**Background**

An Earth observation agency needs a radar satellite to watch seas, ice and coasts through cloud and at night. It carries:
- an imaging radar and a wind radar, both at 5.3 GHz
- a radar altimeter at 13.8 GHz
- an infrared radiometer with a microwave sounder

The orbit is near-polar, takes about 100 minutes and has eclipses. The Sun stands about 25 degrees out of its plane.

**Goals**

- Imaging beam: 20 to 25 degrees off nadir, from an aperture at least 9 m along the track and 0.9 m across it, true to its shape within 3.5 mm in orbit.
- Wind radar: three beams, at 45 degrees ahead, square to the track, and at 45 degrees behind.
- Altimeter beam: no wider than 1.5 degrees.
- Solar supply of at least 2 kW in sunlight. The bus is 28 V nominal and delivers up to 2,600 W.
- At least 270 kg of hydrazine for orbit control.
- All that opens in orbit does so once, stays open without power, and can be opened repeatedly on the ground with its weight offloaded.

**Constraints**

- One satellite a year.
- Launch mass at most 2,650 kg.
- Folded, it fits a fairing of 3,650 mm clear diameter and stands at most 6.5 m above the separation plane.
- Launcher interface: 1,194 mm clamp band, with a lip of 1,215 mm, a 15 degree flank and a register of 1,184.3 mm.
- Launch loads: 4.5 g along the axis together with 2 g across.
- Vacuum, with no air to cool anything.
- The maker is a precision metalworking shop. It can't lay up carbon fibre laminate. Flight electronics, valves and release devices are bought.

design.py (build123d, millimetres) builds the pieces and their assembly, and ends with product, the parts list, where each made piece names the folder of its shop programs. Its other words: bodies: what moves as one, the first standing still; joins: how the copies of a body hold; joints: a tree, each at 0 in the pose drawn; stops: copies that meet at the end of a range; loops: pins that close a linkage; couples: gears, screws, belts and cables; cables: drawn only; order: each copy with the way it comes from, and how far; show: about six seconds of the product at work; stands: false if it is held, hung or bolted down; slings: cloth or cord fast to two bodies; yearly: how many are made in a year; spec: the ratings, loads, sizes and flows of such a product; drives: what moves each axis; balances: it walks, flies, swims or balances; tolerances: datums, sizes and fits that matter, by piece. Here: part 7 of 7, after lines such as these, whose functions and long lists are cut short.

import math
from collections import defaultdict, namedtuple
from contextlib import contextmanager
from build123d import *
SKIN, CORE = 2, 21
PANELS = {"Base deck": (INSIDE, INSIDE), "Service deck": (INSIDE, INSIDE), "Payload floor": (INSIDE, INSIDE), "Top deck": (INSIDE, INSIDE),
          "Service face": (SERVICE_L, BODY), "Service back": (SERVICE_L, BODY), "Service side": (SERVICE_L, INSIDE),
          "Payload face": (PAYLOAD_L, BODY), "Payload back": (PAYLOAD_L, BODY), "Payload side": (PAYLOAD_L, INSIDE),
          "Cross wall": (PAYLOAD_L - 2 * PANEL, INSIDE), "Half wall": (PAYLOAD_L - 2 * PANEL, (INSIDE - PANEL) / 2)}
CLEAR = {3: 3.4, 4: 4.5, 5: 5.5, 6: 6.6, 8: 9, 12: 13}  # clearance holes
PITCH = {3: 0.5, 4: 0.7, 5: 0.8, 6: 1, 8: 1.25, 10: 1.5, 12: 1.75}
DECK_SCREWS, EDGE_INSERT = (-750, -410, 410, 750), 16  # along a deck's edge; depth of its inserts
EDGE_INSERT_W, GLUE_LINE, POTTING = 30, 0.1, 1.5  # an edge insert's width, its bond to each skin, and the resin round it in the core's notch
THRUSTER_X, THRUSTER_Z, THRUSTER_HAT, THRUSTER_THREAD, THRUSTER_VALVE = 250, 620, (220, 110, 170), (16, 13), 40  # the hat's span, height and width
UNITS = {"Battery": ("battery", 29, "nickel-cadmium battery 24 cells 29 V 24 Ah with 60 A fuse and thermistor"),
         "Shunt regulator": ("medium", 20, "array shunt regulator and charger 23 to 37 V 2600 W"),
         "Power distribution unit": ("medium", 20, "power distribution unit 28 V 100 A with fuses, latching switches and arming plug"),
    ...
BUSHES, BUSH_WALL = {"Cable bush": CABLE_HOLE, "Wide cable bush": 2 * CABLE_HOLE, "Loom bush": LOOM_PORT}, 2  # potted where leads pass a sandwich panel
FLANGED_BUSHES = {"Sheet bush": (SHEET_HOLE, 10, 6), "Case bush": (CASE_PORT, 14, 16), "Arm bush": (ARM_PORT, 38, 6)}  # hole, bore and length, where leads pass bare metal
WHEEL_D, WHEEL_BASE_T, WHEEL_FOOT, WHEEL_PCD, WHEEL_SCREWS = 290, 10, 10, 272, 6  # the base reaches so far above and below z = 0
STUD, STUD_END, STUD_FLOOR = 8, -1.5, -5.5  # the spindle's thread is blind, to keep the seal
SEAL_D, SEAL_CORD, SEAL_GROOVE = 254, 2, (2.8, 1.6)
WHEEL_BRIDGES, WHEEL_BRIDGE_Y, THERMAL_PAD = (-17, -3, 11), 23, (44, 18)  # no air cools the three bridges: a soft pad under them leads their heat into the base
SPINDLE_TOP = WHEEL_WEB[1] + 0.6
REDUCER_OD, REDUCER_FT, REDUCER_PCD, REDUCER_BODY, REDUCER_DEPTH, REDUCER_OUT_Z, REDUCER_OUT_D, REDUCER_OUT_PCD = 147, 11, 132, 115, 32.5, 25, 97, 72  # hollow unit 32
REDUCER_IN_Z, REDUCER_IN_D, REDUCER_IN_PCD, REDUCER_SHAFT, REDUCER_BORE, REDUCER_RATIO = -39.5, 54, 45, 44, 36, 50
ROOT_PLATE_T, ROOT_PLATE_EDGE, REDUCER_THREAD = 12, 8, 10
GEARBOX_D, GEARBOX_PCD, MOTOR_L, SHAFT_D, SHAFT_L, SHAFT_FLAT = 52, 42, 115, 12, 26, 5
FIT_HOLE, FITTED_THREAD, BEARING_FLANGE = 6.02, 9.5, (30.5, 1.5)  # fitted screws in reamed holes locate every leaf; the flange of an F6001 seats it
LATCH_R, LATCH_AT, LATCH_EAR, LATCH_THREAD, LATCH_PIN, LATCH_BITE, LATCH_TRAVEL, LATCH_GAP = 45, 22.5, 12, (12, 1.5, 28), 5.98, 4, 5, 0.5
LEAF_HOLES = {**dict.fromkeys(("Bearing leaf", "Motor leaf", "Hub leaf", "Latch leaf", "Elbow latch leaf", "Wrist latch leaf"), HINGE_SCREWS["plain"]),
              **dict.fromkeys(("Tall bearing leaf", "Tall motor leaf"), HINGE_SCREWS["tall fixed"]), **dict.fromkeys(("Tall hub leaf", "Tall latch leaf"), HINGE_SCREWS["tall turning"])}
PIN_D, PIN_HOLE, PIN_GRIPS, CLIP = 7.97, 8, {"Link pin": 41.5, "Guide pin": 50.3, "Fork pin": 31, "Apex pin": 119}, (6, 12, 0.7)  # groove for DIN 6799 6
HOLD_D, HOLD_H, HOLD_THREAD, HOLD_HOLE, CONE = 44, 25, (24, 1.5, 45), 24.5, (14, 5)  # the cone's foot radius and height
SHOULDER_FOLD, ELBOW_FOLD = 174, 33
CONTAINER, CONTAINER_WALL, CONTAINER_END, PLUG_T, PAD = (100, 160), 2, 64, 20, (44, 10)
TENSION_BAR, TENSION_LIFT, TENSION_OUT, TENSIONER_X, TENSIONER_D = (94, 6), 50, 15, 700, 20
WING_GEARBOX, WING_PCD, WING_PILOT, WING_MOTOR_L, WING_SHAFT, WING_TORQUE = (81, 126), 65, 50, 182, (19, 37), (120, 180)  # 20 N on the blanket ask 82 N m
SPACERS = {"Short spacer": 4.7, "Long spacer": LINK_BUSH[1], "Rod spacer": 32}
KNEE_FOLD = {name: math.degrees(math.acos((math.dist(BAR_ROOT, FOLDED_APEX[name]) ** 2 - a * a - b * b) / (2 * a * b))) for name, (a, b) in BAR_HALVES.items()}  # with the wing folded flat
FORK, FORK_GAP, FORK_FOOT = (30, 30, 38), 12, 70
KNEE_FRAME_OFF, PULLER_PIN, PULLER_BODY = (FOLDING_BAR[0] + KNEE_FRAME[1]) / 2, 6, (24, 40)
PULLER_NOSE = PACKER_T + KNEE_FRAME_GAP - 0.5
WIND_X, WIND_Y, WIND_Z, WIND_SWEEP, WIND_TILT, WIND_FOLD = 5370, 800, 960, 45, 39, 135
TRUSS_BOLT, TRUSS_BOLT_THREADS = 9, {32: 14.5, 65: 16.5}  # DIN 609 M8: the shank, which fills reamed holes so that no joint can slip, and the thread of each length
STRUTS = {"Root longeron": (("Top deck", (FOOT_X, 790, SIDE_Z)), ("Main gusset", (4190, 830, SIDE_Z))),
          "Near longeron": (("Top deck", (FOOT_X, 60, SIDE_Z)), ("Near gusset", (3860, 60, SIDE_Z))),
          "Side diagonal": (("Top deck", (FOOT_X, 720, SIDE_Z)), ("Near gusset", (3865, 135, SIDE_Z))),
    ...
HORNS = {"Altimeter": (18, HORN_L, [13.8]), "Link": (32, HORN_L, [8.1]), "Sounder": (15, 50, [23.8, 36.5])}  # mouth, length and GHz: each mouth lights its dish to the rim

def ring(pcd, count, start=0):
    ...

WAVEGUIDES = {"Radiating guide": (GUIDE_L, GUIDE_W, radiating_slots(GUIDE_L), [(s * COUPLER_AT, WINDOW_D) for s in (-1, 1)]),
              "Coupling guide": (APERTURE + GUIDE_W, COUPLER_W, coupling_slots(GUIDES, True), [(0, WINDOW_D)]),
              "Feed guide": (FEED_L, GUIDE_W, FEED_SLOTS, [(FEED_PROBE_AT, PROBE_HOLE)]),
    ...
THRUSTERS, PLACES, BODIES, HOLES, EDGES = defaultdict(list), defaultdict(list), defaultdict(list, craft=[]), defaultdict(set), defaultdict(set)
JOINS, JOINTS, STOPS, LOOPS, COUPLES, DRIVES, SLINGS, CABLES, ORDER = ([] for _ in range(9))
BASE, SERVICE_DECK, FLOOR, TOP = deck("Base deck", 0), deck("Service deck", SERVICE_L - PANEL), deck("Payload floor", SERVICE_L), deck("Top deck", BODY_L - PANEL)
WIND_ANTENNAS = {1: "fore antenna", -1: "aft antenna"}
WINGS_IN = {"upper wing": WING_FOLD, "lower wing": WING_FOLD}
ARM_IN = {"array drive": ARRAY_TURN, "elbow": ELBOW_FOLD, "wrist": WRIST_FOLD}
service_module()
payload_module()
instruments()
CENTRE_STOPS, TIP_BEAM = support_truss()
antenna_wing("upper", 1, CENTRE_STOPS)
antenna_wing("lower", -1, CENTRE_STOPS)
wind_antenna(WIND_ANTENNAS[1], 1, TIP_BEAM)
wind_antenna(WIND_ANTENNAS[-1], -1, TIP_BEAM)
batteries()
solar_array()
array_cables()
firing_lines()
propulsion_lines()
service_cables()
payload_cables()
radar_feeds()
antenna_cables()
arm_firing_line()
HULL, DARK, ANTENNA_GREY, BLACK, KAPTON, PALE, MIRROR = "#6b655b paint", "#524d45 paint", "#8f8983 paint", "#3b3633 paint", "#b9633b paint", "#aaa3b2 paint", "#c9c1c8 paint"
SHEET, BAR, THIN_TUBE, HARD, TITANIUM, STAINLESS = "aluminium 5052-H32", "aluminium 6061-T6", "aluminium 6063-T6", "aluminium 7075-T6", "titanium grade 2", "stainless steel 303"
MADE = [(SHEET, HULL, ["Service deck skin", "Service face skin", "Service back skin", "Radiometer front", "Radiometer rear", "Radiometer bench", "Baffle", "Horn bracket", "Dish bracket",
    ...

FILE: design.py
        (SHEET, DARK, ["Payload floor skin", "Top deck skin", "Service side skin", "Payload face skin", "Payload back skin", "Payload side skin", "Cross wall skin", "Half wall skin", "Side strap", "Altimeter feed leg", "Small feed leg"]),
        (SHEET, MIRROR, ["Long radiator", "Pierced radiator", "Short radiator", "Side radiator", "Radiator patch", "Wide radiator patch", "Seam cover", "Zenith radiator", "Base deck skin", "Battery plate", "Small dish", "Sounder dish"]),
        (SHEET, "#7b7a88 paint", ["Radiator band"]),
        (SHEET, PALE, ["Altimeter dish", "Dish cone", "Radiometer lid"]),
        (SHEET, KAPTON, ["Thruster bracket", "Thruster angle"]),
        (SHEET, BLACK, ["Central tube", "Base flange", "Tube flange", "Shear web"]),
        (SHEET, "aluminium", ["Wheel cover", "Drive case lid", "Wind short", "Mid short", "Coupler short", "Feed short", "Wind rib", "Mid rib"]),
        (THIN_TUBE, ANTENNA_GREY, [*WAVEGUIDES]),
        (THIN_TUBE, BLACK, ["End rail", "Cross rail"]),
        (BAR, BLACK, [*STRUTS, "Batten", "Side rail", "Mount rail", "Column beam", "Frame leg", "Feed mast", "Upper long bar", "Upper short bar", "Lower long bar", "Lower short bar",
                      "Upper knee frame", "Lower knee frame", "Pantograph link", "Root link", "Wind spine", "Mid spine", "Tip beam",
                      "Main gusset", "Near gusset", "Far gusset", "Tip gusset", "Tip node", "Altimeter beam", "Altimeter foot", "Sounder post", "Sounder arm", "Sounder foot", "Drive case", "Container wall", "Container lid"]),
        (BAR, "#5f5650 paint", ["Arm stub", "Root plate", "Upper arm", "Forearm", "Array saddle", "Array spar", "Box rib", "Tip rib"]),
        (BAR, "aluminium", ["Wheel base", "Wheel hub", "Board spacer", "Drive housing", "Drive cover", *[name + " horn" for name in HORNS], "Leaf packer", "Sensor pad", "Wind stop", "Deck spool", "Flanged spool", "Tank socket",
                            "Hold-down pad", "Container plug", "Container bulkhead", "Container end", "Tension bar", "Dish hub", "Mast collar", "Post spool", "Deck cleat", "Web rail"]),
        (HARD, "grey anodised aluminium", [*LEAF_HOLES, "Launcher ring", "Bar eye", "Motor fitting", "Hub fitting", "Root fitting", "Wing mount", "Frame eye", "Bar fork", "Strut end", "Truss post", "Nut plate", "Corner block",
                                           "Stack column", "Base column", "Wind lug", "Mount cleat", "Upper knee rest", "Lower knee rest"]),
        (TITANIUM, "titanium", ["Service beam", "Payload beam", "Service beam foot", "Payload beam foot", "Payload beam head", "Tank half", "Tank boss", "Outlet boss", "Tank foot", "Frame rod"]),
        (STAINLESS, "stainless steel", ["Wheel spindle", "Flywheel", "Hinge pin", "Eccentric stop", *PIN_GRIPS]),
        ("stainless steel 420", "stainless steel", ["Drive gear", "Drive pinion"]),
        ("phosphor bronze", "bronze", ["Link bush"]),
        ("PTFE", "white plastic", [*SPACERS]),
        ("PA6", "white plastic", [*BUSHES, *FLANGED_BUSHES]),
        ("foam", "#8a6a45 plastic", ["Blanket pad"]),
        ("FR4", "green", ["Stepper board", "Wheel board"])]


def tapped(d, spots, start, end, pitch=None):
    return [{"male": False, "d": d, "pitch": pitch or PITCH[d], "from": [x, y, start], "to": [x, y, end]} for x, y in spots]


def threaded(d, start, end, pitch=None):
    """An outside thread about z."""
    return [{**thread, "male": True} for thread in tapped(d, [(0, 0)], start, end, pitch)]


THREADS = {"Wheel base": {"threads": tapped(STUD, [(0, 0)], WHEEL_BASE_T, STUD_FLOOR + 2)},
           "Wheel spindle": {"threads": threaded(STUD, STUD_END, 7.5) + threaded(10, SPINDLE_TOP + 2, 68)}}
# The pieces that a pair of fitted screws or bolts passes, by the last piece of their stack. Each stack is clamped in its alignment jig at assembly, and both holes are finished
# through it in one set-up: reamed, and tapped in the nut plate or corner block. Its pieces are then marked, and stay together
REAMED_TOGETHER = {"Nut plate": ["Motor leaf", "Bearing leaf", "Hub leaf", "Latch leaf", "Elbow latch leaf", "Wrist latch leaf", "Arm stub", "Upper arm", "Forearm", "Array saddle", "Tip beam", "Wind spine"],
                   "Corner block": ["Motor leaf", "Bearing leaf", "Hub leaf", "Latch leaf", "Tall motor leaf", "Tall bearing leaf", "Tall hub leaf", "Tall latch leaf",
                                    "Leaf packer", "Upper knee rest", "Lower knee rest", "Side rail"],
                   "Mount cleat": ["Near gusset", "Far gusset", "Mount rail"]}


def bought(name, grams, finish, material, **more):
    return {"bought": name, "grams": grams, "finish": finish, "material": material, **more}


def core(panel):
    """Every screw goes into a threaded insert or through a plain one, and so clamps no honeycomb."""
    length, width = PANELS[panel]
    inserts = [t for u, v, d, is_tapped in sorted(HOLES[panel]) if is_tapped for t in tapped(d, [(u, v)], 0, CORE)]
    plain = sum(d in CLEAR.values() for _, _, d, _ in HOLES[panel])
    return bought(f"aluminium honeycomb core 5056, 72 kg/m3, {CORE} mm, cut to {length:g} x {width:g}, with {len(inserts)} threaded and {plain} plain potted inserts",
                  round(length * width * CORE * 72e-6 + 15 * (len(inserts) + plain)), "#a89f88 paint", "aluminium honeycomb", threads=inserts)


HINGE_MOTOR = "geared stepper motor 28 V 1.4 A with two sets of windings, planetary gearbox 52 mm 1:264, 25 N m rated, 40 N m peak, keyed shaft, with detent brake and end switch"
WING_MOTOR = "geared stepper motor 28 V 1.4 A, planetary gearbox 81 mm 1:308, 120 N m rated, 180 N m peak, keyed shaft, with detent brake and end switch"
LATCH = "spring latch plunger M12 x 1.5, guided pin 6 with bevel and 8 degree locking taper, stroke 5.5, 8 to 18 N, with knob"
TENSIONER = f"spring tensioner, constant 10 N, stroke {TENSION_LIFT + TENSION_OUT}"
HINGE_BEARING = "flanged ball bearing F6001, 12 x 28 x 8, stainless, dry-lubricated"
WHEEL_MOTOR = "vacuum-rated brushless ring motor 70 mm with Hall sensors, 28 V 2.5 A, 0.25 N m"
STEPPER = "vacuum-rated hybrid stepper, frame 56, 1.8 degrees, two sets of windings 1.4 A, 1.2 N m"
REDUCER = "strain wave reducer, hollow unit 32, 50 to 1, 76 N m, bore 36"
SLIP_RING = "slip ring 60 V, 8 power rings of 20 A and 60 signal rings of 2 A, with angle potentiometer and zero switch"
BOUGHT = {
    **{f"{panel} core": core(panel) for panel in PANELS},
    "Edge insert": bought(f"edge insert M6 for a honeycomb panel with a core of {CORE} mm, {EDGE_INSERT_W} x {EDGE_INSERT}", 26, "aluminium", "aluminium", threads=tapped(6, [(0, 0)], 0, EDGE_INSERT)),
    **{name: bought(label, kg * 1000, "#a86a48 paint" if case == "radiometer" else "black paint", "aluminium") for name, (case, kg, label) in UNITS.items()},
    **{name: {"bought": name.replace("Set screw", "ISO4026").replace("Screw", "ISO4762"), "finish": "stainless steel"} for name in PLACES if "crew M" in name},
    **{f"Lock nut M{d}": {"bought": f"ISO7040 M{d}", "finish": "stainless steel"} for d in (5, 6, 8)}, "Thruster nut": {"bought": "ISO4035 M16x1", "finish": "stainless steel"},
    "Bearing outer ring": {"bought": "BEARING 6001"}, "Bearing inner ring": {"bought": "BEARING 6001"}, "Clip": {"bought": "DIN6799 6"}, "Dowel": {"bought": "ISO2338 6x16"},
    "Spindle nut": {"bought": "ISO4032 M10"}, "Wheel seal": {"bought": f"ORING {SEAL_D - SEAL_CORD}x{SEAL_CORD}", "material": "rubber FKM"},
    "Wave washer": bought("wave washer 12.2 x 17, 0.6 fitted, 1.4 free", 0.3, "steel", "stainless spring steel 301"),
    "Wheel motor stator": bought(WHEEL_MOTOR, 195, "copper", "laminated silicon steel"), "Wheel motor rotor": bought(WHEEL_MOTOR, 72, "nickel", "steel ring with neodymium magnets"),
    "Wheel socket": bought("hermetic feedthrough connector, 6 pins 5 A", 12, "gold", "stainless steel"),
    "Hinge motor": bought(HINGE_MOTOR, 1000, "black paint", "steel", threads=tapped(4, ring(GEARBOX_PCD, 4, 45), 0, -10)), "Hinge motor shaft": bought(HINGE_MOTOR, 40, "bright steel", "stainless steel"),
    "Wing motor": bought(WING_MOTOR, 4200, "black paint", "steel", threads=tapped(6, ring(WING_PCD, 4, 45), 0, -12)), "Wing motor shaft": bought(WING_MOTOR, 140, "bright steel", "stainless steel"),
    "Hinge bearing outer ring": bought(HINGE_BEARING, 17, "bright steel", "stainless steel 440C"), "Hinge bearing inner ring": bought(HINGE_BEARING, 7, "bright steel", "stainless steel 440C"),
    **{f"Fitted screw 6x{shank}": bought(f"shoulder screw ISO 7379, 6 x {shank}, M5", round(4 + shank / 4.5), "stainless steel", "stainless steel", threads=threaded(5, -shank, -shank - FITTED_THREAD)) for shank in (12, 27)},
    **{f"Fitted bolt M8x{length}": bought(f"hexagon fitted bolt DIN 609, M8 x {length}, shank 9", round(5 + length / 2), "stainless steel", "stainless steel", threads=threaded(8, thread - length, -length))
       for length, thread in TRUSS_BOLT_THREADS.items()},
    "Latch": bought(LATCH, 30, "stainless steel", "stainless steel", threads=threaded(LATCH_THREAD[0], 0, -LATCH_THREAD[2], LATCH_THREAD[1])), "Latch pin": bought(LATCH, 20, "stainless steel", "hardened stainless steel"),
    "Spring washer": bought("wave washer 8.4 x 14, 0.6 fitted, 1.2 free", 0.2, "steel", "stainless spring steel 301"),
    "Tensioner": bought(TENSIONER, 110, "black anodised aluminium", "aluminium"),
    "Tensioner rod": bought(TENSIONER, 40, "stainless steel", "stainless steel", threads=threaded(6, CONTAINER[1] + TENSION_LIFT, CONTAINER[1] + TENSION_LIFT + TENSION_BAR[1] - 0.5)),
    "Separation nut": bought("pyrotechnic separation nut M8, 20 kN, with cone and two initiators of 5 A", 260, "titanium", "titanium", threads=threaded(HOLD_THREAD[0], 0, -HOLD_THREAD[2], HOLD_THREAD[1])),
    "Bolt catcher": bought("bolt catcher with cup, retracting spring and bolt M8, open at the back for its key", 200, "titanium", "titanium", threads=threaded(HOLD_THREAD[0], 0, -HOLD_THREAD[2], HOLD_THREAD[1])),
    "Hold-down nut": {"bought": "ISO4035 M24x1.5", "finish": "stainless steel"},

    "Tie cutter": bought("pyrotechnic cutter and anchor for an aramid tie of 5 mm, two initiators of 5 A", 120, "titanium", "titanium", threads=threaded(12, 0, -12)),
    "Tie retractor": bought("tensioning nut and spring reel with an aramid tie of 5 mm, 15 kN", 150, "titanium", "titanium", threads=threaded(12, 0, -12)),
    "Pin puller": bought(f"pyrotechnic pin puller M12 x 1.5, taper pin {PULLER_PIN}, stroke 9, 5 kN, two initiators of 5 A", 90, "titanium", "titanium", threads=threaded(LATCH_THREAD[0], 0, PULLER_NOSE, LATCH_THREAD[1])),
    "Thermal pad": bought(f"soft insulating thermal pad, 3 W/mK, low outgassing, 4.5 thick as sold, cut to {THERMAL_PAD[0]} x {THERMAL_PAD[1]}", 10, "grey rubber", "silicone"),
    "Fork shim": bought(f"laminated peel shim, foils of 0.05, 4 thick as sold, cut to {FORK_FOOT} x {FORK[1]}", 11, "aluminium", "aluminium"),
    "Panel divider": bought("five-way power divider 5.3 GHz, 5 kW pulse", 500, "silver", "aluminium"), "Wind divider": bought("two-way power divider 5.3 GHz, 5 kW pulse", 220, "silver", "aluminium"),
    "Array stepper": bought(STEPPER, 690, "black paint", "laminated steel"), "Array stepper shaft": bought(STEPPER, 10, "ground steel", "stainless steel 303"),
    "Reducer housing": bought(REDUCER, 3060, "grey steel", "alloy steel"),
    "Reducer output": bought(REDUCER, 900, "bright steel", "bearing steel", threads=tapped(5, ring(REDUCER_OUT_PCD, 12), REDUCER_OUT_Z, REDUCER_OUT_Z - REDUCER_THREAD)),
    "Reducer input": bought(REDUCER, 400, "bright steel", "alloy steel", threads=tapped(4, ring(REDUCER_IN_PCD, 6), REDUCER_IN_Z, REDUCER_IN_Z + 4.5)),
    "Slip ring": bought(SLIP_RING, 600, "black anodised aluminium", "aluminium"), "Slip ring rotor": bought(SLIP_RING, 250, "gold", "brass"),
    "Solar blanket": bought("flexible solar blanket, 11,000 silicon cells on polyimide fabric, 1100 W 40 V", 17000, "#5d6590 paint", "fabric", flexible=True),
    "Thruster": bought("hydrazine thruster 15 N with valve 28 V 9 W, and valve and bed heaters 3 W with thermostats", 150, "#c98a52 paint", "nickel alloy", threads=threaded(THRUSTER_THREAD[0], 0, -THRUSTER_THREAD[1], 1)),
    "Latch valve": bought("hydrazine latch valve 28 V 5 W with inlet tee, filter, three outlets, and heater 3 W with thermostats", 350, "titanium", "titanium"),
    "Fill valve": bought("hydrazine fill and drain valve 35 bar, capped", 60, "titanium", "titanium"), "Gas valve": bought("nitrogen fill and vent valve 35 bar, capped", 200, "titanium", "titanium"),
    "Pressure transducer": bought("pressure transducer 25 bar, 28 V 0.3 W, welded", 110, "titanium", "titanium"),
    "Tank heater": bought("polyimide foil heater 28 V 20 W with thermostat and cut-out", 60, KAPTON, "polyimide"),
    "Arming socket": bought("arming socket 28 V 20 A with flight plug", 200, "#c0281e paint", "aluminium"),
    "Propellant trap": bought("surface-tension propellant trap with four galleries", 1100, "titanium", "titanium"),
    "Probe": bought("coaxial waveguide probe 5.3 GHz, 5 kW pulse", 25, "gold", "brass"),
    **{name + " dipole": bought(f"coaxial dipole feed {' and '.join(map(str, bands))} GHz", 20, "gold", "aluminium") for name, (_, _, bands) in HORNS.items()},
    "Torquer": bought("magnetic torquer 200 A m2, 28 V 4 W", 5000, "copper", "nickel iron and copper"),
    "Earth sensor": bought("scanning infrared Earth sensor 28 V 8 W, with its hood", 6000, KAPTON, "aluminium"),
    "Sun sensor": bought("sun sensor 28 V 0.5 W", 300, "white paint", "aluminium"),
    "S-band antenna": bought("S-band helix antenna", 500, KAPTON, "glass fibre"), "X-band antenna": bought("X-band horn antenna", 400, KAPTON, "aluminium"),
    "Ranging antenna": bought("ranging dipole antenna", 400, "#8a6a45 paint", "aluminium"),
    "Laser reflector": bought("laser retroreflector, nine corner cubes", 2500, "#86b4dc paint", "glass and aluminium"),
}

UPPER_IN, LOWER_IN = ({f"{name} inner hinge": 180, f"{name} knee": knee} for name, knee in KNEE_FOLD.items())
WIND_IN, PACKED = dict.fromkeys(WIND_ANTENNAS.values(), WIND_FOLD), WINGS_IN | {f"{name} bar": TENSION_LIFT for name in WINGS_IN}
UNLATCHED = {j["name"]: LATCH_TRAVEL for j in JOINTS if j["name"].endswith(" latch")}
AT_REST = dict.fromkeys([*[drive["joint"] for drive in DRIVES], *PACKED, *UNLATCHED], 0)
FOLDED = PACKED | UPPER_IN | ARM_IN | LOWER_IN
POSES = [({}, 0.1), (PACKED | UPPER_IN, 0.6), (FOLDED, 0.6), (FOLDED | WIND_IN | {"shoulder": SHOULDER_FOLD}, 0.8), (FOLDED, 1.1), (PACKED | UPPER_IN, 1), ({}, 1.2)]
SHOW = [*[{"move": AT_REST | UNLATCHED | pose, "seconds": seconds} for pose, seconds in POSES], {"move": AT_REST, "seconds": 0.1},
        {"move": AT_REST | {"array drive": 120, "x wheel": 1440, "y wheel": -1080, "z wheel": 720}, "seconds": 1.5, "steady": True}]

product = {
    "name": "Earth observation satellite",
    "yearly": 1,
    "pieces": {**{name: {"folder": name.lower().replace(" ", "_").replace("-", "_"), "material": material, "finish": finish, **THREADS.get(name, {})} for material, finish, names in MADE for name in names}, **BOUGHT},
    # Every screw without a lock nut is set with locking compound; the stop screws are set, not tightened. Waveguides and probes are bonded with silver epoxy.
    "bodies": BODIES, "joins": JOINS, "joints": JOINTS, "stops": STOPS, "loops": LOOPS, "couples": COUPLES, "slings": SLINGS,
    # The drives work without weight; on the ground each link hangs from an offloading rig. Speeding up over 2 s asks at most 20 N m of the array drive, 22 N m of a hinge and 9 N m of a wing.
    "drives": DRIVES,
    # Array rail, 40 V 55 A: two blankets, two pairs down the arm, slip ring, shunt regulator.
    # Main bus, 23 to 37 V (28 V nominal) 100 A: shunt regulator and four batteries, power distribution unit. It gives each of these a fused, switched line of its own (load at 23 V, fuse):
    #   computer (1.1 A, 3 A); attitude unit (15 A, 20 A); gyros (2.6 A, 5 A); each transponder (0.5 A, 2 A); firing unit (two initiators at a time, 10 A, 15 A); each tank heater (0.9 A, 2 A);
    #   each stepper board (one motor at a time, 2 A, 3 A, with the serial bus in the same cable); payload distribution unit (two cables, 90 A). That switches and fuses twelve lines:
    #   radar tubes; radar electronics; altimeter; each radar processor, recorder and X-band transmitter; data handling; ranging; radiometers.
    # The computer's data bus reaches both distribution units, attitude unit, transponders, firing unit, radar control, data handling, altimeter, ranging and radiometers. The radar control unit commands
    #   the ten radar units, the data handling unit both recorders and both X-band transmitters, and the altimeter's processor its microwave unit.
    #   There is no stop button in orbit: the plug in the arming socket on the zenith wall and a latching switch of the distribution unit cut the stepper boards and the firing unit.
    # Stepper boards, four drivers of 1.4 A and four end switch inputs each, commanded by the computer: first, array drive and, through the slip ring, shoulder, elbow and wrist;
    #   second, both wings through the slip ring, fore and aft antenna; third, both inner hinges and both knees; fourth, a cold spare on the second windings of the first one's motors. The detent brakes need no current.
    # The attitude unit (1.3 A) feeds and commands three wheel boards (2.5 A each: three-phase bridge, Hall inputs), two torquers (0.3 A), six latch valves and 16 thruster valves (four at a time, 1.8 A)
    #   and their heaters (2.9 A). It reads the gyros, two Earth sensors, three sun sensors (one through the slip ring), two pressure transducers and the array drive's potentiometer and zero switch (0.8 A).
    # The firing unit works eleven separation nuts (four through the slip ring), four tie cutters and four pin pullers (a line across each inner hinge).
    # Radio: circulator switch to the mid antenna and, through dividers, to the five panels and both rows of the fore and aft antennas; altimeter, sounder, X-band, S-band and ranging units to their antennas.
    # Hydrazine, 22 bar falling to 5.5: each tank, its galleries, trap and outlet, two pipes, the latch valves, the thrusters. Nitrogen goes in at the other pole.
    "cables": CABLES,
    "tolerances": {"together": [[piece, last] for last, pieces in REAMED_TOGETHER.items() for piece in pieces]},
    "order": ORDER,
    "show": SHOW,
    "stands": False,
    "balances": True,
    "spec": {"grams": 2080000, "volts": 28, "watts": 2600, "loads": [{"in": "Tank half-1", "bar": 22}]},  # 2,380 kg at launch, less 300 kg of hydrazine
}
